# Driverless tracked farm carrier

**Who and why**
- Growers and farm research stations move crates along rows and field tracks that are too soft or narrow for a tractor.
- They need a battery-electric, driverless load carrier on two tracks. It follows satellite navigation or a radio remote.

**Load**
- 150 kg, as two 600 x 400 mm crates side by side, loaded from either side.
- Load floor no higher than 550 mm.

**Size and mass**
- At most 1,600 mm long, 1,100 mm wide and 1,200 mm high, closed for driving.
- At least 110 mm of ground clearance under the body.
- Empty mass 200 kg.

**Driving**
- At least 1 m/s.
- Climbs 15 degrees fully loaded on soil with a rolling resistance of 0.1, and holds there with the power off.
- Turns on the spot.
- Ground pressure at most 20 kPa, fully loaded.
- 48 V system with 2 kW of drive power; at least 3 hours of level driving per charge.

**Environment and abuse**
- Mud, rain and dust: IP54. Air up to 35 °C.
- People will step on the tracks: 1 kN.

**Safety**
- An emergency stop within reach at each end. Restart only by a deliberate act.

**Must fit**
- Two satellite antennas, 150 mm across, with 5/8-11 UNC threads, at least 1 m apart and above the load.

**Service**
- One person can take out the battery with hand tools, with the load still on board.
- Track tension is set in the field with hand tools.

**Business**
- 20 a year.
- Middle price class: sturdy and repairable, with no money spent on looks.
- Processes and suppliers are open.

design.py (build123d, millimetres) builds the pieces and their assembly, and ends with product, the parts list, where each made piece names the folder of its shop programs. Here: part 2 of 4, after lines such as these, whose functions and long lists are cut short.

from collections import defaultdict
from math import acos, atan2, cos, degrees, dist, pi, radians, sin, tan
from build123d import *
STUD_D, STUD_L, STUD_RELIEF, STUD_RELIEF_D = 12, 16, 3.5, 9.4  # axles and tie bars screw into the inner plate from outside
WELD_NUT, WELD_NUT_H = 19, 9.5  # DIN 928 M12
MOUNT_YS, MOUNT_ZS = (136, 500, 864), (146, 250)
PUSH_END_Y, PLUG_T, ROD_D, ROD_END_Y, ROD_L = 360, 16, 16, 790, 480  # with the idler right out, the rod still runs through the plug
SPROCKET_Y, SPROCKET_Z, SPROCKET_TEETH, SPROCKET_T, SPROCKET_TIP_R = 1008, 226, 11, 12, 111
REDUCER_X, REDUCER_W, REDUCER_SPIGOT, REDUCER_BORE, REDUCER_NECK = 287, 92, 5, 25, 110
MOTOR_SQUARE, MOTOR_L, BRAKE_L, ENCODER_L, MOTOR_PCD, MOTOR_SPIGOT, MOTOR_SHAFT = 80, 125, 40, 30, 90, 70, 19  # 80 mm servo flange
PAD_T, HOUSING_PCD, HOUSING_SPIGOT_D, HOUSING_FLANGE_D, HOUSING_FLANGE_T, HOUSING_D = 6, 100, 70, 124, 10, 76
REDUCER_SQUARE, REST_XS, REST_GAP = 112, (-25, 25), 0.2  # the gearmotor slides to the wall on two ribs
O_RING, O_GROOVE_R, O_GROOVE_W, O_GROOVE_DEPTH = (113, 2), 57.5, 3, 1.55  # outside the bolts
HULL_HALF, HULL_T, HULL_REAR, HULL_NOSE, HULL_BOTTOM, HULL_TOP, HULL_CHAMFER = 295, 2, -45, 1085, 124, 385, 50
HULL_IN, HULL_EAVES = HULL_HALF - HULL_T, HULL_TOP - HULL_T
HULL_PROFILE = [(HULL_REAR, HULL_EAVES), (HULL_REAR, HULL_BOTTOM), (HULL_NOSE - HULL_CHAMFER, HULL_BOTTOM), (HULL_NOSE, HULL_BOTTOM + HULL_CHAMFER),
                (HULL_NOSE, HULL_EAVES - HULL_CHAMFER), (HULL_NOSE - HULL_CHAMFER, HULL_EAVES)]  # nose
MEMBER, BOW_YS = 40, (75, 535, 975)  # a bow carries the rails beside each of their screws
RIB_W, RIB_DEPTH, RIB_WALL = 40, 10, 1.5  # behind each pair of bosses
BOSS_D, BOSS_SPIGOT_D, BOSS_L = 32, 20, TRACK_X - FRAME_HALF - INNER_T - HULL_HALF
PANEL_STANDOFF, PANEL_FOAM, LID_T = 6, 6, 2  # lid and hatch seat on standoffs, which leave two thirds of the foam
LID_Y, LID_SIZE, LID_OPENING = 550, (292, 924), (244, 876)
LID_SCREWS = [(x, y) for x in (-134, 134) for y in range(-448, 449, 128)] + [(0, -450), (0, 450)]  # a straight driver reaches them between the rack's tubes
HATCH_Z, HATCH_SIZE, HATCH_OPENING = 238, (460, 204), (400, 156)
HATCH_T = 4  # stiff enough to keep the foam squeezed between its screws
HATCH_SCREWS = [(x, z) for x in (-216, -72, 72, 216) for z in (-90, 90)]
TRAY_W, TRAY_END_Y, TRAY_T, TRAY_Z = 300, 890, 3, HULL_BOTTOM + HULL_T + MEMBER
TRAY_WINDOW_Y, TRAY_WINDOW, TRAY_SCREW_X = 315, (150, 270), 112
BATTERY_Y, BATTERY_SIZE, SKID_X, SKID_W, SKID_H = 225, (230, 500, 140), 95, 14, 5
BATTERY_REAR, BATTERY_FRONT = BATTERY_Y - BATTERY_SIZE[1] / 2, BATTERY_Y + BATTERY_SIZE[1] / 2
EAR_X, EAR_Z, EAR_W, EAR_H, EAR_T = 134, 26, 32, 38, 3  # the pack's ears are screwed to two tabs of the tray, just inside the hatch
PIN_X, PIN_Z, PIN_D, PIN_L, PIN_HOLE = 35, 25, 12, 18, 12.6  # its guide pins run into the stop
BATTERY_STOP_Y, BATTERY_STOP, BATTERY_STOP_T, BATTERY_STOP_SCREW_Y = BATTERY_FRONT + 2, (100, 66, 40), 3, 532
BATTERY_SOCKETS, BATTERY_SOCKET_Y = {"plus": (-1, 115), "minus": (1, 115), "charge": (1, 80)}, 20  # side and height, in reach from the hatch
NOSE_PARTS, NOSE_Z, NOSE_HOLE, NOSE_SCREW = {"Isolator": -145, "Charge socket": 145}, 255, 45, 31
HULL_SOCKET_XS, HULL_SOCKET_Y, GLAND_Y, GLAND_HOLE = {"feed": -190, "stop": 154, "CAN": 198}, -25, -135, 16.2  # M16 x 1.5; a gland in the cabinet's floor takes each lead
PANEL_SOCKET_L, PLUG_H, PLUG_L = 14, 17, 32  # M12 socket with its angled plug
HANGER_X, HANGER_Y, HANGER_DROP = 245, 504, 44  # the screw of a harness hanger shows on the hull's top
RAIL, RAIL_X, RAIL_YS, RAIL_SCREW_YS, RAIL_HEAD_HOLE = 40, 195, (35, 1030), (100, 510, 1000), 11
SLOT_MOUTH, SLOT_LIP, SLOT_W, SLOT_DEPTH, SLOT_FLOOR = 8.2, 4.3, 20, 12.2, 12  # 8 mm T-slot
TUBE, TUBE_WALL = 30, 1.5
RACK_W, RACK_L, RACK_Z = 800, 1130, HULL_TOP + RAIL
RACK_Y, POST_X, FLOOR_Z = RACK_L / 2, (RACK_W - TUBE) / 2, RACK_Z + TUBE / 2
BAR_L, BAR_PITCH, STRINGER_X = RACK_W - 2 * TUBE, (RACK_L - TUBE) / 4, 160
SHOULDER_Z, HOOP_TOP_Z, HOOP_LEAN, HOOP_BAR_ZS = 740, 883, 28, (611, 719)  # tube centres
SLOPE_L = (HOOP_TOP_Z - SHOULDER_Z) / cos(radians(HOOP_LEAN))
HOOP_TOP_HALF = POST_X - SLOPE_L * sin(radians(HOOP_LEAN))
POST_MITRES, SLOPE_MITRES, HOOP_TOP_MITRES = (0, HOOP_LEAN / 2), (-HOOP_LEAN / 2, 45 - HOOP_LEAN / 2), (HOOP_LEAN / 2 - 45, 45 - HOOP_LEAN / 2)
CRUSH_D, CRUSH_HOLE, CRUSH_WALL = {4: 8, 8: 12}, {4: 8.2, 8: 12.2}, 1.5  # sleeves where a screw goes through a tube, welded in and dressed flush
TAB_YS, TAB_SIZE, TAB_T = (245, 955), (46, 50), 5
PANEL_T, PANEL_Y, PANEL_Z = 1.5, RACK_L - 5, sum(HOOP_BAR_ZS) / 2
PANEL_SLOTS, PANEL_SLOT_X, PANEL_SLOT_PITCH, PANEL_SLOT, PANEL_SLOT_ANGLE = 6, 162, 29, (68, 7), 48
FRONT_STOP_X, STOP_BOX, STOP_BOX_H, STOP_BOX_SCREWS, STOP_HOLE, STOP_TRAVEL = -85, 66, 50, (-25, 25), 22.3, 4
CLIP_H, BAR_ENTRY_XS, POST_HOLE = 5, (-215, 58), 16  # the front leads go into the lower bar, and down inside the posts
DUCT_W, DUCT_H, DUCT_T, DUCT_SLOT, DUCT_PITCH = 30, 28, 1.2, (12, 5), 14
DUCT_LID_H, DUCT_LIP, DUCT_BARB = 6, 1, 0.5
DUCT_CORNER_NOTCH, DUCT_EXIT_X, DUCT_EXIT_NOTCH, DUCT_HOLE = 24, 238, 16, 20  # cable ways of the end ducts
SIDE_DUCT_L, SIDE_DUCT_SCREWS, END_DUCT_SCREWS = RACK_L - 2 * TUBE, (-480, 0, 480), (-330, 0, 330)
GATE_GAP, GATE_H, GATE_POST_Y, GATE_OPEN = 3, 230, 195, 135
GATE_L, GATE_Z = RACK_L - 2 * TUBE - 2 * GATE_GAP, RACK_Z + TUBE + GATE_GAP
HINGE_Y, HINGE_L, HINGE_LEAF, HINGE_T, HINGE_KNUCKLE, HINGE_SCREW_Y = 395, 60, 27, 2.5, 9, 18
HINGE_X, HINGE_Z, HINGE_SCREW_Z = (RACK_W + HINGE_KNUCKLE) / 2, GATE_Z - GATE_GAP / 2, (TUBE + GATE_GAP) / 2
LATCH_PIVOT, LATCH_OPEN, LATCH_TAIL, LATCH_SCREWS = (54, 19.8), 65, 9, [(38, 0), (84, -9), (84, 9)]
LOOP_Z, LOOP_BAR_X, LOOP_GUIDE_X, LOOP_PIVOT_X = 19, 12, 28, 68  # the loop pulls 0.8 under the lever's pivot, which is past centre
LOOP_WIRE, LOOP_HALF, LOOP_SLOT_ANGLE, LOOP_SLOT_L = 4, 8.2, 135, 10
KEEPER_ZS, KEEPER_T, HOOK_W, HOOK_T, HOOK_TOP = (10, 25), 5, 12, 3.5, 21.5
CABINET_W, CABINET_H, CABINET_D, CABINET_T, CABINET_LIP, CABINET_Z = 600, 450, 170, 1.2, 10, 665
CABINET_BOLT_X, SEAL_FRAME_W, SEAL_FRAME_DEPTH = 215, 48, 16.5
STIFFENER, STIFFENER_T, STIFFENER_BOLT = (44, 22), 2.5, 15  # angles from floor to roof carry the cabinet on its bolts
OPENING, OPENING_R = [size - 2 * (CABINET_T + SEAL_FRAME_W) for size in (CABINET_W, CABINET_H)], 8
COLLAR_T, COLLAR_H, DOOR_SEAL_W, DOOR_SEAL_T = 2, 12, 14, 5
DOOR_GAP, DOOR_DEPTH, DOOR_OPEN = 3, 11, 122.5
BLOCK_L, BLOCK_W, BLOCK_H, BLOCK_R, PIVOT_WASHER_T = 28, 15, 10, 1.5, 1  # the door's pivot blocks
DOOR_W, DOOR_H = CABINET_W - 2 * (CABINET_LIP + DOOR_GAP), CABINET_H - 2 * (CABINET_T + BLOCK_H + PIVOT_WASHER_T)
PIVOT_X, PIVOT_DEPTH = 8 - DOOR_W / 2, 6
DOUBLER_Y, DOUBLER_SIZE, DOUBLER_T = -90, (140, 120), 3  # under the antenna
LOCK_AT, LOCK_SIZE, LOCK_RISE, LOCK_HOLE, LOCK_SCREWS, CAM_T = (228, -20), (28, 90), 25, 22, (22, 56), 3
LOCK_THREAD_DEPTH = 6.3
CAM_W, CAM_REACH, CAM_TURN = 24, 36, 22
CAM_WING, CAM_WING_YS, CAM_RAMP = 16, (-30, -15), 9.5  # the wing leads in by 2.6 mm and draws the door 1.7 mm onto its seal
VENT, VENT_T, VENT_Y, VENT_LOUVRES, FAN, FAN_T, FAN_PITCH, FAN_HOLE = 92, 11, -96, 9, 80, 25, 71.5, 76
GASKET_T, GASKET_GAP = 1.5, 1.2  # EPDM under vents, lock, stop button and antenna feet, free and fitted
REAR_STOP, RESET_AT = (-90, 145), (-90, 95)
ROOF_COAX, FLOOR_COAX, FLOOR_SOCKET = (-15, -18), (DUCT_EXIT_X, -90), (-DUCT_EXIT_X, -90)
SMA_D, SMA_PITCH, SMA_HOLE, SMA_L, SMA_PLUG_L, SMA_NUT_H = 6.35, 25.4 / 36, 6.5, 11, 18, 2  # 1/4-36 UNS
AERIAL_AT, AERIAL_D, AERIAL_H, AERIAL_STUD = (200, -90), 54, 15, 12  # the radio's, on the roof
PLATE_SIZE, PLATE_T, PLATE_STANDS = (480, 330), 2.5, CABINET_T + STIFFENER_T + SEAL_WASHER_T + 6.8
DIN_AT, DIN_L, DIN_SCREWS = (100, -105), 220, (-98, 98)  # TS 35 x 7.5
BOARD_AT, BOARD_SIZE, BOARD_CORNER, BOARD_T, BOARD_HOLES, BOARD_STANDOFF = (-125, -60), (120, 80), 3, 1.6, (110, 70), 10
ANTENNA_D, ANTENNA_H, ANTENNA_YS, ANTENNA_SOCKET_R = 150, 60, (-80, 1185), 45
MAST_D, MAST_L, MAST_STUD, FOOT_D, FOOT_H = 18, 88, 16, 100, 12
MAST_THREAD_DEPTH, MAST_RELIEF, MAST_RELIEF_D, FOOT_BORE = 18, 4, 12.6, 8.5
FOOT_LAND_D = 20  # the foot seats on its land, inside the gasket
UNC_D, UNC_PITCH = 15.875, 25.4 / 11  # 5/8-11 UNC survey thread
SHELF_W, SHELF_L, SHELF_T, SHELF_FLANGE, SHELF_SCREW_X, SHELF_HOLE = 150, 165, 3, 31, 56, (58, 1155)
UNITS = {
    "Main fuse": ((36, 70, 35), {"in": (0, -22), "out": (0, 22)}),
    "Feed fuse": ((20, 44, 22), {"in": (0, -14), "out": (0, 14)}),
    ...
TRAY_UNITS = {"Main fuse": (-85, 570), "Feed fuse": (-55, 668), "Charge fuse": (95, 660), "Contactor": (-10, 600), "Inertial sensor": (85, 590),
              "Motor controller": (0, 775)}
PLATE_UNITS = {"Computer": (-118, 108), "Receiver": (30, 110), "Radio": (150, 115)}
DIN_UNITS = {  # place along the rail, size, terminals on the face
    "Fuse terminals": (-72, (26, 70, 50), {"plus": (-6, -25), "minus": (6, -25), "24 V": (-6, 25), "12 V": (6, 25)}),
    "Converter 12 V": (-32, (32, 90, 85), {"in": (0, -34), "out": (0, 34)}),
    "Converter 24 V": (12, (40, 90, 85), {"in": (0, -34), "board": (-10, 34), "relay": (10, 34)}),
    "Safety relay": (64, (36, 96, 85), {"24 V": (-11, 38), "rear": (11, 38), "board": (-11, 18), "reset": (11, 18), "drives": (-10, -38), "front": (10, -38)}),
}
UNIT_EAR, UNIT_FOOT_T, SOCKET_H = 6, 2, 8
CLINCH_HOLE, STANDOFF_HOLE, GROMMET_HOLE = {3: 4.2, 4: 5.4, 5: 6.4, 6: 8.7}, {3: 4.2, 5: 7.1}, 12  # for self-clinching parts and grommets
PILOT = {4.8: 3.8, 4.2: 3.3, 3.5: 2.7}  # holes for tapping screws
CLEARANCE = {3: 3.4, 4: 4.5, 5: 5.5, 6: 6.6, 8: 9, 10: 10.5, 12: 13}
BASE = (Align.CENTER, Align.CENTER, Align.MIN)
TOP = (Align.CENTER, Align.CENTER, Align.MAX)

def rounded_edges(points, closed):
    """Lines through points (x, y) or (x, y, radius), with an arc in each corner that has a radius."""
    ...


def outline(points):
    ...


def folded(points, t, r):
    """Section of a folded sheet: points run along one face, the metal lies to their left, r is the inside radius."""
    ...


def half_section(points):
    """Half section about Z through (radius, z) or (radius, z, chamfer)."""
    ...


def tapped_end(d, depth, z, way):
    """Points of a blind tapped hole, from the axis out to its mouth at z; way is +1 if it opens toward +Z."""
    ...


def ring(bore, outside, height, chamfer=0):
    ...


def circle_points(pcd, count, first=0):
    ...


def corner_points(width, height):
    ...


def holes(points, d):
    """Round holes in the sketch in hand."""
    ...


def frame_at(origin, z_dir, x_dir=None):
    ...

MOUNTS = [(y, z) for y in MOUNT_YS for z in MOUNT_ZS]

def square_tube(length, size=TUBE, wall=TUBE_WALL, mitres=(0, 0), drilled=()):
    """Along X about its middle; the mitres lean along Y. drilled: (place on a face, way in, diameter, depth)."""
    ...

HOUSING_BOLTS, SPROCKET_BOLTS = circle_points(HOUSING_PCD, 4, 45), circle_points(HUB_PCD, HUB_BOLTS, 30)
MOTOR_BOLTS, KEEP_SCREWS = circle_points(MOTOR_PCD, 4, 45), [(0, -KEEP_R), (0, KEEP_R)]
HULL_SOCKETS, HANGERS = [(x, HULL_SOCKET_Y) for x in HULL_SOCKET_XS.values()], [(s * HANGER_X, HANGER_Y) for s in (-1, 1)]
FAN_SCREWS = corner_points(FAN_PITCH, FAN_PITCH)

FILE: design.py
def make_hull_side():
    with BuildPart() as piece:
        with BuildSketch(Plane.YZ):
            add(outline([HULL_PROFILE[0], *[(*p, 2 * HULL_T) for p in HULL_PROFILE[1:-1]], HULL_PROFILE[-1]]))
            add(holes(MOUNTS, BOSS_SPIGOT_D + 0.3) + holes([(SPROCKET_Y, SPROCKET_Z)], HOUSING_SPIGOT_D + 0.3), mode=Mode.SUBTRACT)
            add(holes([(SPROCKET_Y + y, SPROCKET_Z + z) for y, z in HOUSING_BOLTS], CLEARANCE[8]), mode=Mode.SUBTRACT)
            add(holes([(SPROCKET_Y + y, SPROCKET_Z) for _, y in KEEP_SCREWS], CLEARANCE[6]), mode=Mode.SUBTRACT)
        extrude(amount=HULL_T / 2, both=True)
    return piece.part


def make_hull_top():
    front = HULL_PROFILE[-1][0]
    with BuildPart() as piece:
        with BuildSketch():
            with Locations((0, (HULL_REAR + front) / 2)):
                RectangleRounded(2 * HULL_HALF, front - HULL_REAR, 1)
            with Locations((0, LID_Y)):
                RectangleRounded(*LID_OPENING, 10, mode=Mode.SUBTRACT)
            add(holes([(x, LID_Y + y) for x, y in LID_SCREWS], STANDOFF_HOLE[5]) + holes(HULL_SOCKETS, GLAND_HOLE) + holes(HANGERS, CLEARANCE[5]), mode=Mode.SUBTRACT)
            add(holes([(s * RAIL_X, y) for s in (-1, 1) for y in RAIL_SCREW_YS], CLINCH_HOLE[6]), mode=Mode.SUBTRACT)
        extrude(amount=HULL_T)
    return piece.part


def make_cross_member():
    return square_tube(2 * HULL_IN, MEMBER, drilled=[((s * TRAY_SCREW_X, 0, MEMBER / 2), (0, 0, -1), PILOT[4.8], 3) for s in (-1, 1)])


def make_hull_bow():
    return square_tube(2 * HULL_IN)


def make_wall_rib():
    with BuildPart() as piece:
        with BuildSketch(Plane.YZ):
            RectangleRounded(RIB_W, RIB_DEPTH, 2 * RIB_WALL)
            RectangleRounded(RIB_W - 2 * RIB_WALL, RIB_DEPTH - 2 * RIB_WALL, RIB_WALL, mode=Mode.SUBTRACT)
        extrude(amount=(HULL_EAVES - TRAY_Z) / 2, both=True)
    return piece.part


def make_drive_pad():  # it carries the track's pull to the front rib, the floor and the nose
    rib, floor, nose = MOUNT_YS[-1] + RIB_W / 2 - SPROCKET_Y, HULL_BOTTOM + HULL_T - SPROCKET_Z, HULL_NOSE - HULL_T - SPROCKET_Y
    with BuildPart() as piece:
        with BuildSketch(Plane.YZ):
            add(outline([(rib, -50, 5), (-50, floor, 5), (15, floor, 5), (nose, -40, 5), (nose, 70, 5), (-50, 70, 20), (rib, 40, 5)]))
            add(holes([(0, 0)], HOUSING_SPIGOT_D + 0.3) + holes(HOUSING_BOLTS, CLEARANCE[8]) + holes([(y, 0) for _, y in KEEP_SCREWS], CLEARANCE[6]), mode=Mode.SUBTRACT)
        extrude(amount=PAD_T / 2, both=True)
    return piece.part


def make_drive_rest():  # under the reducer's case and the motor's flange
    member, floor, flange = MOUNT_YS[-1] + MEMBER / 2, HULL_BOTTOM + HULL_T, SPROCKET_Y - REDUCER_NECK
    case, motor, end = SPROCKET_Z - REDUCER_SQUARE / 2 - REST_GAP, SPROCKET_Z - MOTOR_SQUARE / 2 - REST_GAP, SPROCKET_Y - 18
    with BuildPart() as piece:
        with BuildSketch(Plane.YZ):
            add(outline([(member, floor, 3), (end, floor, 2), (end, case, 3), (flange + 17, case, 5), (flange - 2, case + 8, 3), (flange - 2, motor, 2), (member, motor, 2)]))
        extrude(amount=HULL_T / 2, both=True)
    return piece.part


def make_mount_boss():
    with BuildPart() as piece:
        revolve(half_section([(6, -HULL_T), (BOSS_SPIGOT_D / 2, -HULL_T, 0.3), (BOSS_SPIGOT_D / 2, 0), (BOSS_D / 2, 0, 0.5), (BOSS_D / 2, BOSS_L, 1), (6, BOSS_L, 0.5)]), Axis.Z)
    return piece.part


def flat_cover(size, screws, t, opening=None):
    with BuildPart() as piece:
        with BuildSketch():
            RectangleRounded(*size, 6)
            add(holes(screws, STANDOFF_HOLE[5] if opening else CLEARANCE[5]), mode=Mode.SUBTRACT)
            if opening:
                RectangleRounded(*opening, 10, mode=Mode.SUBTRACT)
        extrude(amount=t)
    return piece.part


def make_lid():
    return flat_cover(LID_SIZE, LID_SCREWS, LID_T)


def make_lid_gasket():
    return flat_cover(LID_SIZE, LID_SCREWS, PANEL_FOAM, LID_OPENING)


def make_hatch():
    return flat_cover(HATCH_SIZE, HATCH_SCREWS, HATCH_T)


def make_hatch_gasket():
    return flat_cover(HATCH_SIZE, HATCH_SCREWS, PANEL_FOAM, HATCH_OPENING)


def unit_screws(name):
    return [(way * (UNITS[name][0][0] / 2 + UNIT_EAR), 0) for way in (-1, 1)]


def unit_holes(units):
    return [(x + dx, y + dy) for name, (x, y) in units.items() for dx, dy in unit_screws(name)]


BATTERY_STOP_SCREWS = [(s * PIN_X, BATTERY_STOP_SCREW_Y) for s in (-1, 1)]
TAB_FACE = BATTERY_REAR + EAR_T


def make_tray():
    start = TAB_FACE + 2 * TRAY_T  # where the tabs' bends begin
    tab = folded([(TAB_FACE, EAR_H + TRAY_T), (TAB_FACE, 0), (start + 10, 0)], TRAY_T, TRAY_T)
    with BuildPart() as piece:
        with BuildSketch():
            add(outline([(-TRAY_W / 2, start), (TRAY_W / 2, start), (TRAY_W / 2, TRAY_END_Y, 8), (-TRAY_W / 2, TRAY_END_Y, 8)]))
            with Locations((0, TRAY_WINDOW_Y)):
                RectangleRounded(*TRAY_WINDOW, 15, mode=Mode.SUBTRACT)
            add(holes([(s * TRAY_SCREW_X, y) for s in (-1, 1) for y in MOUNT_YS], CLEARANCE[5]), mode=Mode.SUBTRACT)
            add(holes(BATTERY_STOP_SCREWS, CLINCH_HOLE[6]) + holes(unit_holes(TRAY_UNITS), CLINCH_HOLE[4]), mode=Mode.SUBTRACT)
        extrude(amount=TRAY_T)
        for s in (-1, 1):
            extrude(Plane.YZ.offset(s * EAR_X) * tab, EAR_W / 2, both=True)
        with BuildSketch(Plane.XZ.offset(-TAB_FACE)):
            add(holes([(s * EAR_X, TRAY_T + EAR_Z) for s in (-1, 1)], CLINCH_HOLE[6]))
        extrude(amount=-TRAY_T, mode=Mode.SUBTRACT)
    return piece.part


def make_battery_stop():
    width, length, height = BATTERY_STOP
    with BuildPart() as piece:
        extrude(Plane.YZ * folded([(BATTERY_STOP_Y, height), (BATTERY_STOP_Y, 0), (BATTERY_STOP_Y + length, 0)], BATTERY_STOP_T, BATTERY_STOP_T), width / 2, both=True)
        with BuildSketch():
            add(holes(BATTERY_STOP_SCREWS, CLEARANCE[6]))
        extrude(amount=BATTERY_STOP_T, mode=Mode.SUBTRACT)
        with BuildSketch(Plane.XZ.offset(-BATTERY_STOP_Y)):
            add(holes([(s * PIN_X, PIN_Z) for s in (-1, 1)], PIN_HOLE))
        extrude(amount=-BATTERY_STOP_T, mode=Mode.SUBTRACT)
    return piece.part


# ======== Rails, rack and gates
def rail_section():
    """Corner points of the 40 x 40 profile's outline."""
    half, points = RAIL / 2, []
    slot = [(SLOT_MOUTH / 2, half), (SLOT_MOUTH / 2, half - SLOT_LIP), (SLOT_W / 2, half - SLOT_LIP), (SLOT_W / 2, half - SLOT_DEPTH + (SLOT_W - SLOT_FLOOR) / 2), (SLOT_FLOOR / 2, half - SLOT_DEPTH)]
    side = [(half, half - 1.5), (half - 1.5, half), *slot, *[(-a, b) for a, b in slot[::-1]]]
    for _ in range(4):
        points, side = points + side, [(-b, a) for a, b in side]
    return points


RAIL_VOIDS = [[(x + dx, y + dy) for dx, dy in ((-3.3, -3.3), (3.3, -3.3), (3.3, 3.3), (-3.3, 3.3))] for x, y in corner_points(29.8, 29.8)] + [circle_points(7, 12)]


def make_rail():
    with BuildPart() as piece:
        with BuildSketch(Plane.XZ.offset(-RAIL_YS[0])):
            add(outline(rail_section()))
            add([outline(void) for void in RAIL_VOIDS], mode=Mode.SUBTRACT)
        extrude(amount=RAIL_YS[0] - RAIL_YS[1])
        with Locations(*[(0, y, RAIL / 2) for y in RAIL_SCREW_YS]):
            CounterBoreHole(CLEARANCE[6] / 2, RAIL_HEAD_HOLE / 2, SLOT_LIP + 1, RAIL)
    return piece.part


def side_holes(places, d):
    return [((x, TUBE / 2, 0), (0, -1, 0), PILOT[d], 3) for x in places]


def under_holes(places):
    return [((x, 0, -TUBE / 2), (0, 0, 1), PILOT[4.2], 3) for x in places]


HINGE_HOLES = [s * HINGE_Y + way * HINGE_SCREW_Y for s in (-1, 1) for way in (-1, 1)]
POST_L = SHOULDER_Z - RACK_Z


def make_side_tube():
    return square_tube(RACK_L - 2 * TUBE, drilled=side_holes(HINGE_HOLES, 4.8) + under_holes(SIDE_DUCT_SCREWS))


def make_end_bar():
    return square_tube(BAR_L, drilled=under_holes(END_DUCT_SCREWS))


def make_cross_bar():
    return square_tube(BAR_L)


def make_cable_bar():
    return square_tube(BAR_L, drilled=[((x, TUBE / 2, 0), (0, -1, 0), GROMMET_HOLE, 3) for x in BAR_ENTRY_XS])


def make_cabinet_bar():
    return square_tube(BAR_L, drilled=[((s * CABINET_BOLT_X, TUBE / 2, 0), (0, -1, 0), CRUSH_HOLE[8], TUBE) for s in (-1, 1)])


def make_bar_sleeve():
    return ring(CRUSH_D[8] - 2 * CRUSH_WALL, CRUSH_D[8], TUBE)


def make_post_sleeve():
    return ring(CRUSH_D[4] - 2 * CRUSH_WALL, CRUSH_D[4], TUBE)


def make_stringer():
    return square_tube(BAR_PITCH - TUBE)


def make_hoop_post():
    keeper = [((GATE_Z + GATE_H + z - RACK_Z - POST_L / 2, 0, TUBE / 2), (0, 0, -1), CRUSH_HOLE[4], TUBE) for z in KEEPER_ZS]
    cable_way = ((HOOP_BAR_ZS[0] - RACK_Z - POST_L / 2, -TUBE / 2, 0), (0, 1, 0), POST_HOLE, 3)
    return square_tube(POST_L, mitres=POST_MITRES, drilled=[*keeper, cable_way])


def make_hoop_slope():
    return square_tube(SLOPE_L, mitres=SLOPE_MITRES)


def make_rear_hoop_top():
    return square_tube(2 * HOOP_TOP_HALF, mitres=HOOP_TOP_MITRES)


def make_front_hoop_top():
    return square_tube(2 * HOOP_TOP_HALF, mitres=HOOP_TOP_MITRES, drilled=[((s * SHELF_SCREW_X, 0, TUBE / 2), (0, 0, -1), PILOT[4.8], 3) for s in (-1, 1)])


def make_gate_bottom_rail():
    return square_tube(GATE_L, drilled=side_holes(HINGE_HOLES, 4.8))


def make_gate_top_rail():
    return square_tube(GATE_L, drilled=[((s * (GATE_L / 2 - x), y, TUBE / 2), (0, 0, -1), PILOT[3.5], 3) for s in (-1, 1) for x, y in LATCH_SCREWS])


def make_gate_post():
    return square_tube(GATE_H - 2 * TUBE)


def make_rack_tab():
    near = STRINGER_X + TUBE / 2 - RAIL_X
    with BuildPart() as piece:
        with BuildSketch():
            add(outline([(near, -TAB_SIZE[1] / 2), (near + TAB_SIZE[0], -TAB_SIZE[1] / 2, 5), (near + TAB_SIZE[0], TAB_SIZE[1] / 2, 5), (near, TAB_SIZE[1] / 2)]))
            Circle(CLEARANCE[8] / 2, mode=Mode.SUBTRACT)
        extrude(amount=TAB_T)
    return piece.part


def make_front_panel():
    with BuildPart() as piece:
        with BuildSketch(Plane.XZ):
            Rectangle(BAR_L, HOOP_BAR_ZS[1] - HOOP_BAR_ZS[0] - TUBE)
            for s in (-1, 1):
                with Locations(*[(s * (PANEL_SLOT_X + k * PANEL_SLOT_PITCH), 2) for k in range(PANEL_SLOTS)]):
                    SlotOverall(*PANEL_SLOT, rotation=s * PANEL_SLOT_ANGLE, mode=Mode.SUBTRACT)
            add(holes([(FRONT_STOP_X + x, 0) for x in STOP_BOX_SCREWS], CLEARANCE[5]), mode=Mode.SUBTRACT)
        extrude(amount=PANEL_T / 2, both=True)
    return piece.part


def duct(length, screws):
    """Slotted trunking along X, screwed up by its back; the rims of its walls step in and carry the lid's barbs."""
    wall, step, rim = DUCT_W / 2, DUCT_LID_H - DUCT_H + 0.5, DUCT_T - DUCT_H
    neck = wall - DUCT_LIP - DUCT_BARB
    half = [(wall, 0), (wall, step), (neck, step), (neck, rim + 2.4), (neck + DUCT_BARB, rim + 2.4), (neck + DUCT_BARB, rim + 1.6), (neck, rim), (neck - DUCT_T, rim),
            (neck - DUCT_T, step + DUCT_T), (wall - DUCT_T, step + DUCT_T), (wall - DUCT_T, -DUCT_T)]
    with BuildPart() as piece:
        extrude(Plane.YZ * outline([(-y, z) for y, z in half[::-1]] + half), length / 2, both=True)
        with BuildSketch(Plane.XZ):
            with Locations((0, 1 - DUCT_H / 2)), GridLocations(DUCT_PITCH, 0, int(length / DUCT_PITCH) - 1, 1):
                SlotOverall(*DUCT_SLOT, rotation=90)
        extrude(amount=DUCT_W, both=True, mode=Mode.SUBTRACT)
        with BuildSketch():
            add(holes([(x, 0) for x in screws], 4.8))
        extrude(amount=-DUCT_T, mode=Mode.SUBTRACT)
    return piece.part


def make_side_duct():
    return duct(SIDE_DUCT_L, SIDE_DUCT_SCREWS)


def make_end_duct():
    """Notched toward the side ducts (+Y) and toward the cabinet, and open to the posts."""
    with BuildPart() as piece:
        add(duct(RACK_W, END_DUCT_SCREWS))
        for x, y, width in ((POST_X, DUCT_W / 2, DUCT_CORNER_NOTCH), (DUCT_EXIT_X, -DUCT_W / 2, DUCT_EXIT_NOTCH)):
            with Locations((-x, y, -DUCT_T), (x, y, -DUCT_T)):
                Box(width, DUCT_W / 2, DUCT_H, align=TOP, mode=Mode.SUBTRACT)
        with Locations((-POST_X, 0), (POST_X, 0)):
            Cylinder(DUCT_HOLE / 2, DUCT_T, align=TOP, mode=Mode.SUBTRACT)
    return piece.part


def duct_lid(length):
    lip, top, rim = DUCT_W / 2 - DUCT_LIP, DUCT_LID_H - DUCT_H, DUCT_T - DUCT_H
    half = [(DUCT_W / 2, -DUCT_H), (DUCT_W / 2, top), (lip, top), (lip - DUCT_BARB, rim + 3.2), (lip - DUCT_BARB, rim + 2.4), (lip, rim + 2.4), (lip, rim)]
    with BuildPart() as piece:
        extrude(Plane.YZ * outline([(-y, z) for y, z in half[::-1]] + half), length / 2, both=True)
    return piece.part


def hinge_leaf(way):
    """Half of a friction hinge about Y, on a face toward -X: the lower leaf (way -1) has the pin, the upper one the middle knuckle and the stop lug."""
    radius, middle = HINGE_KNUCKLE / 2, HINGE_L / 6
    face = HINGE_T - radius
    with BuildPart() as piece:
        with BuildSketch(Plane.YZ.offset(-radius)):
            add(outline([(-HINGE_L / 2, 0), (HINGE_L / 2, 0), (HINGE_L / 2, way * HINGE_LEAF, 4), (-HINGE_L / 2, way * HINGE_LEAF, 4)]))
            add(holes([(s * HINGE_SCREW_Y, way * HINGE_SCREW_Z) for s in (-1, 1)], 5.2), mode=Mode.SUBTRACT)
        extrude(amount=HINGE_T)
        Cylinder(radius, HINGE_L, rotation=(90, 0, 0))
        if way < 0:
            Box(12, 2 * middle + 0.2, 12, mode=Mode.SUBTRACT)
            Cylinder(2.45, HINGE_L, rotation=(90, 0, 0))
        else:
            extrude(Rot(0, -GATE_OPEN, 0) * (Plane.XZ * outline([(face, 0), (face, -10), (face + 3, -10, 1), (radius - 0.5, 0)])), middle - 1, both=True)
            with Locations((0, -middle - HINGE_L / 2), (0, middle + HINGE_L / 2)):
                Box(12, HINGE_L, 12, mode=Mode.SUBTRACT)
            Cylinder(2.5, HINGE_L, rotation=(90, 0, 0), mode=Mode.SUBTRACT)
    return piece.part


# A toggle latch lies along X on the gate's top rail, with its origin at the rail's end. As the lever rises, a slot in the base lifts the loop over the hook.
LOOP_PIVOT, LOOP_GUIDE = (LOOP_PIVOT_X, LOOP_Z), (LOOP_GUIDE_X, LOOP_Z)
HOOK_X = LOOP_BAR_X + LOOP_WIRE / 2


def make_latch_base():
    x, z = LATCH_PIVOT
    nose, bridge = HOOK_X + HOOK_T + 1, z - LATCH_TAIL * sin(radians(LATCH_OPEN)) - 3  # the lever's tail stops on the bridge
    with BuildPart() as piece:
        with BuildSketch():
            add(outline([(nose, -13, 3), (92, -13, 3), (92, 13, 3), (nose, 13, 3)]))
            add(holes(LATCH_SCREWS, 3.9), mode=Mode.SUBTRACT)
        extrude(amount=2)
        extrude(Plane.XZ * outline([(x - 10, 2), (x + 10, 2), (x + 4, z + 4, 3), (x - 4, z + 4, 3)]), HOOK_W / 2, both=True)
        with Locations((x, 0, bridge)):
            Box(24, 8.2, 20, align=BASE, mode=Mode.SUBTRACT)
        with Locations((x, 0, z)):
            Cylinder(1.95, HOOK_W, rotation=(90, 0, 0))
        with BuildSketch(Plane.XZ):
            add(outline([(nose, 2), (LOOP_GUIDE_X + 5, 2), (LOOP_GUIDE_X + 5, LOOP_Z + 1, 3), (nose + 5, LOOP_Z + 11, 2), (nose, LOOP_Z + 11, 2)]))
            with Locations(LOOP_GUIDE), PolarLocations(LOOP_SLOT_L / 2 - 0.1, 1, LOOP_SLOT_ANGLE):
                SlotCenterToCenter(LOOP_SLOT_L + 0.4, 3.1, mode=Mode.SUBTRACT)
        extrude(amount=HOOK_W / 2, both=True)
    return piece.part


GRIP_OUTLINE = [(88, 17, 2), (124, 20, 5), (126, 33, 5), (88, 29, 3)]
LEVER_TANG = [(88, 20), (112, 22), (112, 27), (88, 26)]


def make_latch_lever():
    x, z = LATCH_PIVOT
    with BuildPart() as piece:
        with BuildSketch(Plane.XZ):
            add(outline([(x - LATCH_TAIL, z - 2.5), (x, z - 5, 8), (73, 14, 2), (73, 2), (78, 2), (78, 18, 3), *LEVER_TANG, (x, z + 5, 8), (x - LATCH_TAIL, z + 2.5)]))
            add(holes([(x - LATCH_TAIL, z)], 6))
            add(holes([LATCH_PIVOT], 4) + holes([LOOP_PIVOT], 3.55), mode=Mode.SUBTRACT)
        extrude(amount=4, both=True)
    return piece.part


def make_latch_loop():
    end = LOOP_PIVOT_X + 4
    path = Wire(rounded_edges([(end, -LOOP_HALF), (LOOP_BAR_X, -LOOP_HALF, 3), (LOOP_BAR_X, LOOP_HALF, 3), (end, LOOP_HALF)], False))
    with BuildPart() as piece:
        with BuildSketch(Plane((end, -LOOP_HALF, LOOP_Z), z_dir=(1, 0, 0))):
            Circle(LOOP_WIRE / 2)
        sweep(path=Pos(0, 0, LOOP_Z) * path)
        for x, d in ((LOOP_PIVOT_X, 3.5), (LOOP_GUIDE_X, 3)):
            with Locations((x, 0, LOOP_Z)):
                Cylinder(d / 2, 2 * LOOP_HALF, rotation=(90, 0, 0))
    return piece.part


def make_latch_grip():
    with BuildPart() as piece:
        extrude(Plane.XZ * outline(GRIP_OUTLINE), 7.5, both=True)
        fillet(piece.faces().filter_by(Plane.XZ).edges(), 1.5)
        extrude(Plane.XZ * outline(LEVER_TANG), 4, both=True, mode=Mode.SUBTRACT)
    return piece.part


def make_latch_keeper():
    with BuildPart() as piece:
        with BuildSketch(Plane.YZ.offset(-GATE_GAP)):
            with Locations((0, 19)):
                RectangleRounded(20, 30, 2)
        extrude(amount=KEEPER_T)
        with BuildSketch(Plane.XY.offset(KEEPER_ZS[0] - 4)):  # the arm, and the hook that stands up in the loop
            add(outline([(0, -HOOK_W / 2), (HOOK_X + HOOK_T, -HOOK_W / 2, 1.2), (HOOK_X + HOOK_T, HOOK_W / 2, 1.2), (0, HOOK_W / 2)]))
        extrude(amount=8)
        with BuildSketch(Plane.XY.offset(KEEPER_ZS[0])):
            with Locations((HOOK_X + HOOK_T / 2, 0)):
                RectangleRounded(HOOK_T, HOOK_W, 1.2)
        extrude(amount=HOOK_TOP - KEEPER_ZS[0])
        chamfer(piece.faces(Select.LAST).sort_by(Axis.Z)[-1].edges(), 0.8)
        with BuildSketch(Plane.YZ.offset(-GATE_GAP)):
            add(holes([(0, z) for z in KEEPER_ZS], 4))
        extrude(amount=KEEPER_T + 3, mode=Mode.SUBTRACT)
    return piece.part

def make_t_nut():
    with BuildPart() as piece:
        half = [(3.9, -1.3), (3.9, -SLOT_LIP), (8.5, -SLOT_LIP), (8.5, -7.5), (6.5, -9.5)]
        extrude(Plane.XZ * outline(half + [(-a, b) for a, b in half[::-1]]), 10, both=True)
        Cylinder(4, 30, mode=Mode.SUBTRACT)
    return piece.part


# ======== Cabinet. The origin is the middle of its back wall, outside.
CABINET_BOLTS = [(s * CABINET_BOLT_X, z - CABINET_Z) for s in (-1, 1) for z in HOOP_BAR_ZS]
PIVOT_Y, BLOCK_Y = PIVOT_DEPTH - CABINET_D, SEAL_FRAME_DEPTH - BLOCK_W / 2 - PIVOT_DEPTH
CABINET_GLANDS = [(x, GLAND_Y) for x in HULL_SOCKET_XS.values()]


def make_cabinet_shell():
    side, lip = CABINET_W / 2, CABINET_W / 2 - CABINET_LIP
    with BuildPart() as piece:
        extrude(folded([(lip, -CABINET_D), (side, -CABINET_D), (side, 0), (-side, 0), (-side, -CABINET_D), (-lip, -CABINET_D)], CABINET_T, CABINET_T), CABINET_H / 2 - CABINET_T, both=True)
        with BuildSketch(Plane.YZ):
            add(holes([(VENT_Y, 0)], FAN_HOLE) + holes([(VENT_Y + y, z) for y, z in FAN_SCREWS], 4))
        extrude(amount=side, both=True, mode=Mode.SUBTRACT)
        extrude([Plane.YZ * hole for hole in holes([REAR_STOP, RESET_AT], STOP_HOLE)], side, dir=(1, 0, 0), mode=Mode.SUBTRACT)
        extrude([Plane.XZ * hole for hole in holes(CABINET_BOLTS, CLEARANCE[8])], CABINET_T, dir=(0, -1, 0), mode=Mode.SUBTRACT)
    return piece.part


def cabinet_end(way, openings):
    """The roof (way +1) or the floor (way -1), with its front lip; its outer face is at z = 0."""
    points = [(0, 0), (-CABINET_D, 0), (-CABINET_D, -way * CABINET_LIP)]
    with BuildPart() as piece:
        extrude(Plane.YZ * folded(points[::way], CABINET_T, CABINET_T), CABINET_W / 2, both=True)
        with BuildSketch():
            with Locations((-CABINET_W / 2, -CABINET_D), (CABINET_W / 2, -CABINET_D)):
                Rectangle(2 * CABINET_LIP + 0.4, 6 * CABINET_T)
            add(openings + holes([(PIVOT_X, PIVOT_Y)], CLEARANCE[5]))
        extrude(amount=CABINET_LIP, both=True, mode=Mode.SUBTRACT)
    return piece.part


def make_cabinet_roof():
    return cabinet_end(1, holes([(0, ANTENNA_YS[0])], CLEARANCE[8]) + holes([ROOF_COAX], SMA_HOLE) + holes([AERIAL_AT], GLAND_HOLE))


def make_cabinet_floor():
    return cabinet_end(-1, holes([*CABINET_GLANDS, FLOOR_SOCKET], GLAND_HOLE) + holes([FLOOR_COAX], SMA_HOLE))


def make_cabinet_stiffener():
    """It lies on the back wall at y = 0, with its bolts at x = 0; the rims of the holes are fused to the wall, which seals them."""
    corner = STIFFENER[0] - STIFFENER_BOLT
    with BuildPart() as piece:
        extrude(folded([(corner, -STIFFENER[1]), (corner, 0), (-STIFFENER_BOLT, 0)], STIFFENER_T, STIFFENER_T), CABINET_H / 2 - CABINET_T, both=True)
        with BuildSketch(Plane.XZ):
            add(holes([(0, z - CABINET_Z) for z in HOOP_BAR_ZS], CLEARANCE[8]))
        extrude(amount=STIFFENER_T, mode=Mode.SUBTRACT)
    return piece.part


def make_pivot_block():
    """Flat bar along X that stands against the seal frame; the pivot is at the origin."""
    with BuildPart() as piece:
        with BuildSketch(Plane.YZ):
            with Locations((BLOCK_Y, 0)):
                RectangleRounded(BLOCK_W, BLOCK_H, BLOCK_R)
        extrude(amount=BLOCK_L / 2, both=True)
        Cylinder(2.5, BLOCK_H, mode=Mode.SUBTRACT)
    return piece.part


def make_roof_doubler():
    with BuildPart() as piece:
        with BuildSketch():
            with Locations((0, DOUBLER_Y - ANTENNA_YS[0])):
                RectangleRounded(*DOUBLER_SIZE, 10)
            Circle(CLEARANCE[8] / 2, mode=Mode.SUBTRACT)
        extrude(amount=-DOUBLER_T)
    return piece.part


def make_seal_frame():
    with BuildPart() as piece:
        with BuildSketch(Plane.XZ):
            Rectangle(CABINET_W - 2 * CABINET_T, CABINET_H - 2 * CABINET_T)
            RectangleRounded(*OPENING, OPENING_R, mode=Mode.SUBTRACT)
        extrude(amount=-CABINET_T)
    return piece.part


def round_opening(width, height):
    """A band on the centre line of the collar round the door's opening, from y = 0 toward +Y."""
    with BuildPart() as piece:
        with BuildSketch(Plane.XZ):
            for grown, mode in ((COLLAR_T + width, Mode.ADD), (COLLAR_T - width, Mode.SUBTRACT)):
                RectangleRounded(OPENING[0] + grown, OPENING[1] + grown, OPENING_R + grown / 2, mode=mode)
        extrude(amount=-height)
    return piece.part


def make_seal_collar():
    return round_opening(COLLAR_T, COLLAR_H)


def make_door():
    """Its face is at y = 0, its four flanges point into the cabinet."""
    wide, high, notch = DOOR_W / 2, DOOR_H / 2, 2 * CABINET_T + 0.6
    with BuildPart() as piece:
        extrude(folded([(-wide, DOOR_DEPTH), (-wide, 0), (wide, 0), (wide, DOOR_DEPTH)], CABINET_T, CABINET_T), high - notch, both=True)
        extrude(Plane.YZ * folded([(DOOR_DEPTH, high), (0, high), (0, -high), (DOOR_DEPTH, -high)], CABINET_T, CABINET_T), wide - notch, both=True)
        with BuildSketch():
            add(holes([(PIVOT_X, PIVOT_DEPTH)], 5.2))
        extrude(amount=high, both=True, mode=Mode.SUBTRACT)
        with BuildSketch(Plane.XZ):
            add(holes([LOCK_AT], LOCK_HOLE) + holes([(LOCK_AT[0], LOCK_AT[1] + z) for z in LOCK_SCREWS], CLEARANCE[4]))
        extrude(amount=-CABINET_T, mode=Mode.SUBTRACT)
    return piece.part


def make_door_seal():
    return round_opening(DOOR_SEAL_W, DOOR_SEAL_T)


def quarter_stop(arc):
    """The lug (30 deg) of a spindle that turns a quarter, or the pocket (120 deg) in which it moves."""
    play = 0.1 * (arc > 90)
    return Solid.revolve(half_section([(6, -10 - play), (9 + play, -10 - play), (9 + play, play - 5), (6, play - 5)]), arc, Axis.Z)


CAM_DEPTH = GASKET_GAP + SEAL_FRAME_DEPTH + CABINET_T


def make_lock_case():
    with BuildPart() as piece:
        with BuildSketch():
            with Locations((0, LOCK_RISE)):
                SlotOverall(LOCK_SIZE[1], LOCK_SIZE[0], rotation=90)
        extrude(amount=7)
        chamfer(piece.faces().sort_by(Axis.Z)[-1].edges(), 1.5)
        with BuildSketch(Plane.XY.offset(7)):  # the seam round the flush handle
            with Locations((0, LOCK_RISE)):
                SlotOverall(LOCK_SIZE[1] - 8, LOCK_SIZE[0] - 8, rotation=90)
                SlotOverall(LOCK_SIZE[1] - 11, LOCK_SIZE[0] - 11, rotation=90, mode=Mode.SUBTRACT)
        extrude(amount=-1.2, mode=Mode.SUBTRACT)
        Cylinder(LOCK_HOLE / 2 - 0.2, 15, align=TOP)
        Cylinder(7, 40, mode=Mode.SUBTRACT)
        add(quarter_stop(120), mode=Mode.SUBTRACT)
        with Locations(*[(0, y) for y in LOCK_SCREWS]):
            Cylinder(2, LOCK_THREAD_DEPTH, align=BASE, mode=Mode.SUBTRACT)
    return piece.part


def make_lock_gasket():
    with BuildPart() as piece:
        with BuildSketch():
            with Locations((0, LOCK_RISE)):
                SlotOverall(LOCK_SIZE[1], LOCK_SIZE[0], rotation=90)
            add(holes([(0, 0)], LOCK_HOLE) + holes([(0, y) for y in LOCK_SCREWS], CLEARANCE[4]), mode=Mode.SUBTRACT)
        extrude(amount=GASKET_T)
    return piece.part


def make_lock_barrel():
    with BuildPart() as piece:
        with Locations((0, 0, 7)):
            Cylinder(6.95, 7 + CAM_DEPTH, align=TOP)
            Box(1.5, 8, 5, align=TOP, mode=Mode.SUBTRACT)
        add(quarter_stop(30))
        with Locations((0, 0, -CAM_DEPTH)):
            Box(8, 8, CAM_T - 0.2, align=TOP)
        with Locations((0, 0, -CAM_DEPTH - CAM_T)):
            Cylinder(2.5, 13, align=BASE, mode=Mode.SUBTRACT)
    return piece.part


def make_lock_cam():  # it stands turned back by CAM_TURN, so that the wing meets the frame first
    half, root, ramp = CAM_W / 2, CAM_W / 2 + 0.5, radians(CAM_RAMP)
    wing = folded([(half - 2, 0), (root, 0), (root + CAM_WING * cos(ramp), -CAM_WING * sin(ramp))], CAM_T, CAM_T)
    with BuildPart() as piece:
        with BuildSketch():
            add(outline([(half, half, 10), (half, CAM_WING_YS[0]), (2, -CAM_REACH, 6), (-half, -CAM_REACH, 8), (-half, half, 10)]))
            Rectangle(8.2, 8.2, rotation=CAM_TURN, mode=Mode.SUBTRACT)
        extrude(amount=CAM_T)
        extrude(Plane.XZ.offset(-CAM_WING_YS[0]) * wing, CAM_WING_YS[1] - CAM_WING_YS[0], dir=(0, 1, 0))
    return piece.part


def make_vent():
    pitch = (VENT - 6) / VENT_LOUVRES
    with BuildPart() as piece:
        with BuildSketch():
            RectangleRounded(VENT, VENT, 4)
        extrude(amount=3)
        Cylinder(FAN_HOLE / 2, 3, align=BASE, mode=Mode.SUBTRACT)
        for k in range(VENT_LOUVRES):  # blades that shed rain
            y = 3 - VENT / 2 + k * pitch
            extrude(Plane.YZ * outline([(y, VENT_T), (y, VENT_T - 2), (y + pitch - 3, 3), (y + pitch, 3), (y + 2.5, VENT_T)]), VENT / 2 - 2, both=True)
        with Locations(*[(s * (VENT / 2 - 3), 0, 3) for s in (-1, 1)]):
            Box(2, VENT - 6, 3, align=BASE)
        with Locations(*FAN_SCREWS):
            Cylinder(3.5, VENT_T, align=BASE)
            Cylinder(PILOT[3.5] / 2, VENT_T - 1.4, align=BASE, mode=Mode.SUBTRACT)
    return piece.part


def make_vent_gasket():
    with BuildPart() as piece:
        with BuildSketch():
            RectangleRounded(VENT, VENT, 4)
            add(holes([(0, 0)], FAN_HOLE) + holes(FAN_SCREWS, 4), mode=Mode.SUBTRACT)
        extrude(amount=GASKET_T)
    return piece.part


def make_fan():
    with BuildPart() as piece:
        with BuildSketch():
            RectangleRounded(FAN, FAN, 4)
            add(holes([(0, 0)], FAN_HOLE) + holes(FAN_SCREWS, 4.3), mode=Mode.SUBTRACT)
        extrude(amount=FAN_T)
        Cylinder(16, FAN_T, align=BASE)
        with Locations((0, 0, FAN_T)):  # finger guard
            with GridLocations(0, 8, 1, 9):
                Box(FAN - 2, 1.5, 2, align=TOP)
        with Locations((0, 0, 11)), PolarLocations(26, 7):
            Box(21, 16, 1.2, rotation=(40, 0, 0))
    return piece.part


def make_stop_body():
    with BuildPart() as piece:
        revolve(half_section([(0, -14), (11, -14), (11, 0), (15, 0), (15, 8, 1), (5, 8), (5, 3), (8, 3), (8, -STOP_TRAVEL - 1), (0, -STOP_TRAVEL - 1)]), Axis.Z)
        with Locations((0, 0, -14)):
            Box(17, 12, 26, align=TOP)
    return piece.part


def make_stop_box():
    """A stop button in a case of its own, which lies under z = 0."""
    with BuildPart() as piece:
        with BuildSketch():
            RectangleRounded(STOP_BOX, STOP_BOX, 6)
        extrude(amount=-STOP_BOX_H)
        add(make_stop_body())
        Cylinder(8, STOP_TRAVEL + 1, align=TOP, mode=Mode.SUBTRACT)
        with Locations((-STOP_BOX / 2, 0, -STOP_BOX_H / 2)):  # gland
            Cylinder(7, 2 * SOCKET_H, rotation=(0, 90, 0))
        with Locations(*[(x, 0, -STOP_BOX_H) for x in STOP_BOX_SCREWS]):
            Cylinder(2.5, 10, align=BASE, mode=Mode.SUBTRACT)
    return piece.part


def make_stop_head():
    with BuildPart() as piece:
        revolve(Plane.XZ * outline([(0, 0), (7.9, 0), (7.9, 3), (4.95, 3), (4.95, 8 + STOP_TRAVEL), (20, 8 + STOP_TRAVEL), (20, 22, 6), (0, 25)]), Axis.Z)
    return piece.part


def make_reset_head():
    with BuildPart() as piece:
        revolve(half_section([(0, 0), (7.9, 0), (7.9, 3), (4.95, 3), (4.95, 8 + STOP_TRAVEL), (11, 8 + STOP_TRAVEL), (11, 11 + STOP_TRAVEL, 1), (0, 11 + STOP_TRAVEL)]), Axis.Z)
    return piece.part


def nose_flange():
    with BuildPart() as piece:
        with BuildSketch():
            RectangleRounded(76, 54, 8)
            add(holes([(-NOSE_SCREW, 0), (NOSE_SCREW, 0)], CLEARANCE[5]), mode=Mode.SUBTRACT)
        extrude(amount=4)
        Cylinder(NOSE_HOLE / 2 - 0.5, 40, align=TOP)
    return piece.part


def make_isolator_case():
    with BuildPart() as piece:
        add(nose_flange())
        with Locations((-11, 0, -40), (11, 0, -40)):
            Cylinder(6, 10, align=TOP)
        Cylinder(7, 28, mode=Mode.SUBTRACT)
        add(quarter_stop(120), mode=Mode.SUBTRACT)
    return piece.part


def make_isolator_knob():
    with BuildPart() as piece:
        revolve(half_section([(0, -13), (6.95, -13), (6.95, 4.2), (21, 4.2), (21, 10, 2), (0, 10)]), Axis.Z)
        add(quarter_stop(30))
        with BuildSketch(Plane.XY.offset(10)):
            SlotOverall(38, 10, rotation=90)
        extrude(amount=14)
    return piece.part


def make_charge_socket():
    with BuildPart() as piece:
        add(nose_flange())
        revolve(half_section([(0, 4), (21, 4), (21, 16, 2), (0, 16)]), Axis.Z)
    return piece.part


def socket_block(x, y, z):
    """A keyed socket with its plug."""
    return Solid.extrude(Pos(x, y, z) * outline([(-5, -5), (5, -5), (5, 2.5), (2.5, 5), (-5, 5)]), (0, 0, SOCKET_H))


def cased_unit(name, screw):
    (width, length, height), sockets = UNITS[name]
    with BuildPart() as piece:
        with BuildSketch():
            RectangleRounded(width + 4 * UNIT_EAR, length, 3)
            add(holes(unit_screws(name), CLEARANCE[screw]), mode=Mode.SUBTRACT)
        extrude(amount=UNIT_FOOT_T)
        with BuildSketch():
            RectangleRounded(width, length, 3)
        extrude(amount=height)
        if width > 120:  # cooling fins
            with Locations((0, length / 8, height)), GridLocations(9, 0, int(width / 9) - 8, 1):
                Box(5, length / 2, 8, align=TOP, mode=Mode.SUBTRACT)
        add([socket_block(x, y, height) for x, y in sockets.values()])
    return piece.part


def din_unit(name):
    """Stands on the rail's face, with a catch behind each lip."""
    _, (width, length, height), sockets = DIN_UNITS[name]
    with BuildPart() as piece:
        Box(width, length, height, align=BASE)
        chamfer(piece.faces().sort_by(Axis.Z)[-1].edges(), 0.8)
        for way in (-1, 1):
            extrude(Plane.YZ * outline([(way * y, z) for y, z in ((17.5, 0), (19, 0), (19, -4), (17.8, -4), (16.9, -1.6), (16.9, -1), (17.5, -1))]), width / 2 - 2, both=True)
        add([socket_block(x, y, height) for x, y in sockets.values()])
    return piece.part


def make_din_rail():
    with BuildPart() as piece:
        extrude(Plane.YZ * folded([(-17.5, 6.5), (-13.5, 6.5), (-13.5, 0), (13.5, 0), (13.5, 6.5), (17.5, 6.5)], 1, 0.8), DIN_L / 2, both=True)
        with BuildSketch():
            add(holes([(x, 0) for x in DIN_SCREWS], CLEARANCE[3]))
        extrude(amount=1, mode=Mode.SUBTRACT)
    return piece.part


def make_battery():
    width, length, height = BATTERY_SIZE
    with BuildPart() as piece:
        with Locations((0, 0, SKID_H)):
            Box(width, length, height, align=BASE)
        fillet(piece.edges().filter_by(Axis.Y), 4)
        with Locations((0, -length / 2, height - 30)):  # hand hold
            Box(110, 40, 24, mode=Mode.SUBTRACT)
        with Locations((-SKID_X, 0), (SKID_X, 0)):
            Box(SKID_W, length, SKID_H, align=BASE)
        with BuildSketch(Plane.XZ.offset(length / 2)):
            with Locations((0, EAR_Z)):
                RectangleRounded(2 * EAR_X + EAR_W, 2 * (EAR_H - EAR_Z), 4)
            add(holes([(-EAR_X, EAR_Z), (EAR_X, EAR_Z)], CLEARANCE[6]), mode=Mode.SUBTRACT)
        extrude(amount=-EAR_T)
        pin = Solid.revolve(half_section([(0, 0), (PIN_D / 2, 0), (PIN_D / 2, PIN_L / 2), (PIN_D / 4, PIN_L), (0, PIN_L)]), 360, Axis.Z)
        add([frame_at((s * PIN_X, length / 2, PIN_Z), (0, 1, 0)) * pin for s in (-1, 1)])
        with Locations(*[(s * width / 2, BATTERY_SOCKET_Y - BATTERY_Y, z) for s, z in BATTERY_SOCKETS.values()]):
            Cylinder(10, 2 * SOCKET_H, rotation=(0, 90, 0))
    return piece.part


BOARD_SCREWS = corner_points(*BOARD_HOLES)
PLATE_NUTS = unit_holes(PLATE_UNITS) + [(DIN_AT[0] + x, DIN_AT[1]) for x in DIN_SCREWS]


def make_equipment_plate():
    with BuildPart() as piece:
        with BuildSketch():
            RectangleRounded(*PLATE_SIZE, 6)
            add(holes(CABINET_BOLTS, CLEARANCE[8]) + holes(PLATE_NUTS, CLINCH_HOLE[3]), mode=Mode.SUBTRACT)
            add(holes([(BOARD_AT[0] + x, BOARD_AT[1] + y) for x, y in BOARD_SCREWS], STANDOFF_HOLE[3]), mode=Mode.SUBTRACT)
        extrude(amount=PLATE_T)
    return piece.part


def make_control_board():
    with BuildPart() as piece:
        with BuildSketch():
            RectangleRounded(*BOARD_SIZE, BOARD_CORNER)
            add(holes(BOARD_SCREWS, 3.2), mode=Mode.SUBTRACT)
        extrude(amount=BOARD_T)
    return piece.part


# ======== Antennas
def make_antenna():
    r = ANTENNA_D / 2
    with BuildPart() as piece:
        revolve(Plane.XZ * outline([(UNC_D / 2, 0), (30, 0, 2), (34, 9), (r - 12, 13, 8), (r - 2, 20), (r - 2, 26), (r, 26), (r, 38, 5), (30, ANTENNA_H, 110), (0, ANTENNA_H),
                                    (0, MAST_STUD + 2), (UNC_D / 2, MAST_STUD + 2)]), Axis.Z)
        with Locations((ANTENNA_SOCKET_R, 0, 14)):  # TNC socket and plug
            Cylinder(6, 22, align=TOP)
    return piece.part


def make_antenna_post():
    neck, thread_start = MAST_RELIEF_D / 2, MAST_L + MAST_RELIEF
    with BuildPart() as piece:
        revolve(half_section([*tapped_end(8, MAST_THREAD_DEPTH, 0, -1), (MAST_D / 2, 0, 0.5), (MAST_D / 2, MAST_L), (neck, MAST_L), (neck, thread_start), (UNC_D / 2, thread_start),
                              (UNC_D / 2, MAST_L + MAST_STUD, 1.5), (0, MAST_L + MAST_STUD)]), Axis.Z)
    return piece.part


def make_antenna_foot():
    with BuildPart() as piece:
        revolve(half_section([(FOOT_BORE / 2, -GASKET_GAP), (FOOT_LAND_D / 2, -GASKET_GAP), (FOOT_LAND_D / 2, 0), (FOOT_D / 2, 0, 0.5),
                              (FOOT_D / 2, 7), (FOOT_D / 2 - 3, 9), (18, FOOT_H), (FOOT_BORE / 2, FOOT_H)]), Axis.Z)
    return piece.part


def make_antenna_shelf():
    """Its origin is on the hoop's top inner edge."""
    with BuildPart() as piece:
        extrude(Plane.YZ * folded([(SHELF_L - SHELF_T, SHELF_T), (-SHELF_T, SHELF_T), (-SHELF_T, SHELF_T - SHELF_FLANGE)], SHELF_T, SHELF_T), SHELF_W / 2, both=True)
        fillet(piece.edges().filter_by(Axis.Z).group_by(Axis.Y)[-1], 5)
        with BuildSketch():
            add(holes([(0, ANTENNA_YS[1] - RACK_L + TUBE)], CLEARANCE[8]) + holes([(SHELF_HOLE[0], SHELF_HOLE[1] - RACK_L + TUBE)], GROMMET_HOLE))
        extrude(amount=SHELF_T, mode=Mode.SUBTRACT)
        with BuildSketch(Plane.XZ):
            add(holes([(s * SHELF_SCREW_X, -TUBE / 2) for s in (-1, 1)], CLEARANCE[5]))
        extrude(amount=SHELF_T, mode=Mode.SUBTRACT)
    return piece.part


def make_foot_gasket():
    return ring(FOOT_LAND_D + 0.5, FOOT_D, GASKET_T)


def make_radio_aerial():
    with BuildPart() as piece:
        revolve(Plane.XZ * outline([(0, -AERIAL_STUD), (8, -AERIAL_STUD), (8, 0), (AERIAL_D / 2, 0), (AERIAL_D / 2 - 2, AERIAL_H, 6), (0, AERIAL_H)]), Axis.Z)
    return piece.part


def grommet(wall):
    """It grips a 5 mm cable, and is slit to go round it behind the plug."""
    bore, seat = 2.5, GROMMET_HOLE / 2
    with BuildPart() as piece:
        revolve(half_section([(bore, 2), (seat + 2, 2, 0.8), (seat + 2, 0), (seat, 0), (seat, -wall), (seat + 0.8, -wall), (seat - 0.4, -wall - 3), (bore, -wall - 3)]), Axis.Z)
    return piece.part


# ======== Standard parts
# Screws of drive, running gear, rails, battery, door and antennas go in with thread locker, which also seals those that enter the hull.
# The axles' studs take a stronger grade, so that they stay when the cover's screws are undone
def hexagon(flats, height):
    return Solid.extrude(outline(circle_points(flats / cos(radians(30)), 6)), (0, 0, height))


def shank(d, length):
    return half_section([(0, 0), (d / 2, 0), (d / 2, -length, min(0.6, 0.12 * d)), (0, -length)])


def hex_bolt(d, length):
    flats, head = {8: (13, 5.3), 10: (16, 6.4), 12: (18, 7.5)}[d]
    with BuildPart() as piece:
        revolve(shank(d, length), Axis.Z)
        add(hexagon(flats, head))
    return piece.part


def cap_screw(d, length):
    head, key = {6: (10, 5), 8: (13, 6)}[d]
    with BuildPart() as piece:
        revolve(shank(d, length), Axis.Z)
        Cylinder(head / 2, d, align=BASE)
        add(Pos(0, 0, 0.45 * d) * hexagon(key, d), mode=Mode.SUBTRACT)
    return piece.part


def button_screw(d, length):
    head, key = {3: (5.7, 2), 4: (7.6, 2.5), 5: (9.5, 3), 6: (10.5, 4), 8: (14, 5), 10: (17.5, 6)}[d]
    height = 0.55 * d
    with BuildPart() as piece:
        revolve(shank(d, length), Axis.Z)
        revolve(half_section([(0, 0), (head / 2, 0), (head / 2, 0.15 * height), (0.42 * head, 0.55 * height), (0.22 * head, height), (0, height)]), Axis.Z)
        add(Pos(0, 0, 0.4 * height) * hexagon(key, d), mode=Mode.SUBTRACT)
    return piece.part


def tapping_screw(d, length):
    with BuildPart() as piece:
        revolve(half_section([(0, -length), (0.1 * d, -length), (d / 2, 0.8 * d - length), (d / 2, 0), (0.95 * d, 0), (0.95 * d, 0.48 * d), (0.63 * d, 0.83 * d), (0, 0.83 * d)]), Axis.Z)
        with Locations((0, 0, 0.83 * d)), PolarLocations(0, 2, angular_range=180):
            Box(0.9 * d, 0.2 * d, 0.4 * d, align=TOP, mode=Mode.SUBTRACT)
    return piece.part


def hex_nut(d, flats, height):
    with BuildPart() as piece:
        add(hexagon(flats, height))
        Cylinder(d / 2, height, align=BASE, mode=Mode.SUBTRACT)
    return piece.part


def make_weld_nut():
    with BuildPart() as piece:
        with BuildSketch():
            RectangleRounded(WELD_NUT, WELD_NUT, 1.5)
            Circle(STUD_D / 2, mode=Mode.SUBTRACT)
        extrude(amount=WELD_NUT_H)
    return piece.part


def make_threaded_rod():
    with BuildPart() as piece:
        revolve(shank(ROD_D, ROD_L), Axis.Z)
    return piece.part


def clinch_nut(d):
    neck, (outside, height) = CLINCH_HOLE[d] / 2, {3: (6.3, 1.5), 4: (7.9, 2), 5: (8.7, 2), 6: (11, 4)}[d]
    with BuildPart() as piece:
        revolve(half_section([(d / 2, -0.9), (neck, -0.9), (neck, 0), (outside / 2, 0), (outside / 2, height), (d / 2, height)]), Axis.Z)
    return piece.part


def make_gland():
    with BuildPart() as piece:
        revolve(half_section([(4.8, -8), (8, -8), (8, 0), (7.6, 3.5), (7.6, 5.5), (10.6, 5.5), (10.6, 19), (7.6, 25), (4.8, 25)]), Axis.Z)
        add(hex_nut(9.6, 19, 3.5))
    return piece.part


def make_panel_socket():
    """With its angled plug, whose cable leaves along +Y."""
    with BuildPart() as piece:
        revolve(half_section([(0, -PANEL_SOCKET_L), (8, -PANEL_SOCKET_L), (8, 0), (7.5, 3), (7.5, PLUG_H + 8, 2), (0, PLUG_H + 8)]), Axis.Z)
        add(hexagon(20, 3))
        with Locations(Plane((0, 0, PLUG_H), z_dir=(0, 1, 0))):
            Cylinder(5.5, PLUG_L, align=BASE)
    return piece.part


def make_coax_bulkhead():
    """With the plug on its outer side."""
    with BuildPart() as piece:
        revolve(half_section([(0, -SMA_L), (SMA_D / 2, -SMA_L), (SMA_D / 2, SMA_PLUG_L, 0.5), (0, SMA_PLUG_L)]), Axis.Z)
        add([hexagon(11, 2), Pos(0, 0, 4) * hexagon(8, 7)])
    return piece.part


def make_harness_hanger():
    """It hangs under z = 0; the cables run along Y."""
    with BuildPart() as piece:
        Cylinder(6, HANGER_DROP - 6, align=TOP)
        Cylinder(2.5, 10, align=TOP, mode=Mode.SUBTRACT)
        with BuildSketch(Plane.XZ):
            with Locations((0, -HANGER_DROP)):
                RectangleRounded(28, 14, 5)
                RectangleRounded(24, 10, 3, mode=Mode.SUBTRACT)
        extrude(amount=4, both=True)
    return piece.part


def make_cable_clip():
    """The cable runs along X, CLIP_H above the base."""
    with BuildPart() as piece:
        Box(20, 12, 1.5, align=BASE)
        with BuildSketch(Plane.YZ):
            with Locations((0, CLIP_H)):
                RectangleRounded(9.5, 9.5, 3)
                RectangleRounded(6.5, 6.5, 1.5, mode=Mode.SUBTRACT)
        extrude(amount=3, both=True)
    return piece.part


def make_o_ring():
    with BuildPart() as piece:
        Torus(sum(O_RING) / 2, O_RING[1] / 2)
    return piece.part


def make_rubber_pad():
    with BuildPart() as piece:
        Cone(4.2, 5, GATE_GAP, align=TOP)
    return piece.part


# ======== Where each copy goes, what it moves with, and the order of assembly
UP, DOWN, FORE, AFT = (0, 0, 1), (0, 0, -1), (0, 1, 0), (0, -1, 0)
SIDES = {-1: "left", 1: "right"}
places, bodies = defaultdict(list), defaultdict(list, frame=[])
joins, joints, stops, loops, couples, springs, drives, rolling, cables = [], [], [], [], [], [], [], [], []


def put(name, place, body="frame"):
    places[name].append(place)
    bodies[body].append(f"{name}-{len(places[name])}")
    return bodies[body][-1]


def step(copies, way=None, travel=None):
    copies = [copies] if isinstance(copies, str) else list(copies)
    return {"put": copies, "from": way, "travel": travel} if way else {"put": copies}


def group(name, steps, way=None, travel=None, path=None):
    return [{"group": name, "steps": steps}, {"put": ["@" + name], "path": path} if path else step("@" + name, way, travel)]


def join(how, copies, *others):
    joins.extend([copy, other, how] for copy in ([copies] if isinstance(copies, str) else copies) for other in others)


def joint(name, on, at, axis, kind="hinge", **more):
    joints.append({"name": name, "type": kind, "on": on, "moves": name, "at": list(at), "axis": list(axis), **more})


def stop(name, *ends):
    stops.extend({"joint": name, "at": at, "between": [a, b]} for at, a, b in ends)


def spot(place, *local):
    return tuple(round(v, 3) for v in (place * Pos(*local)).position)
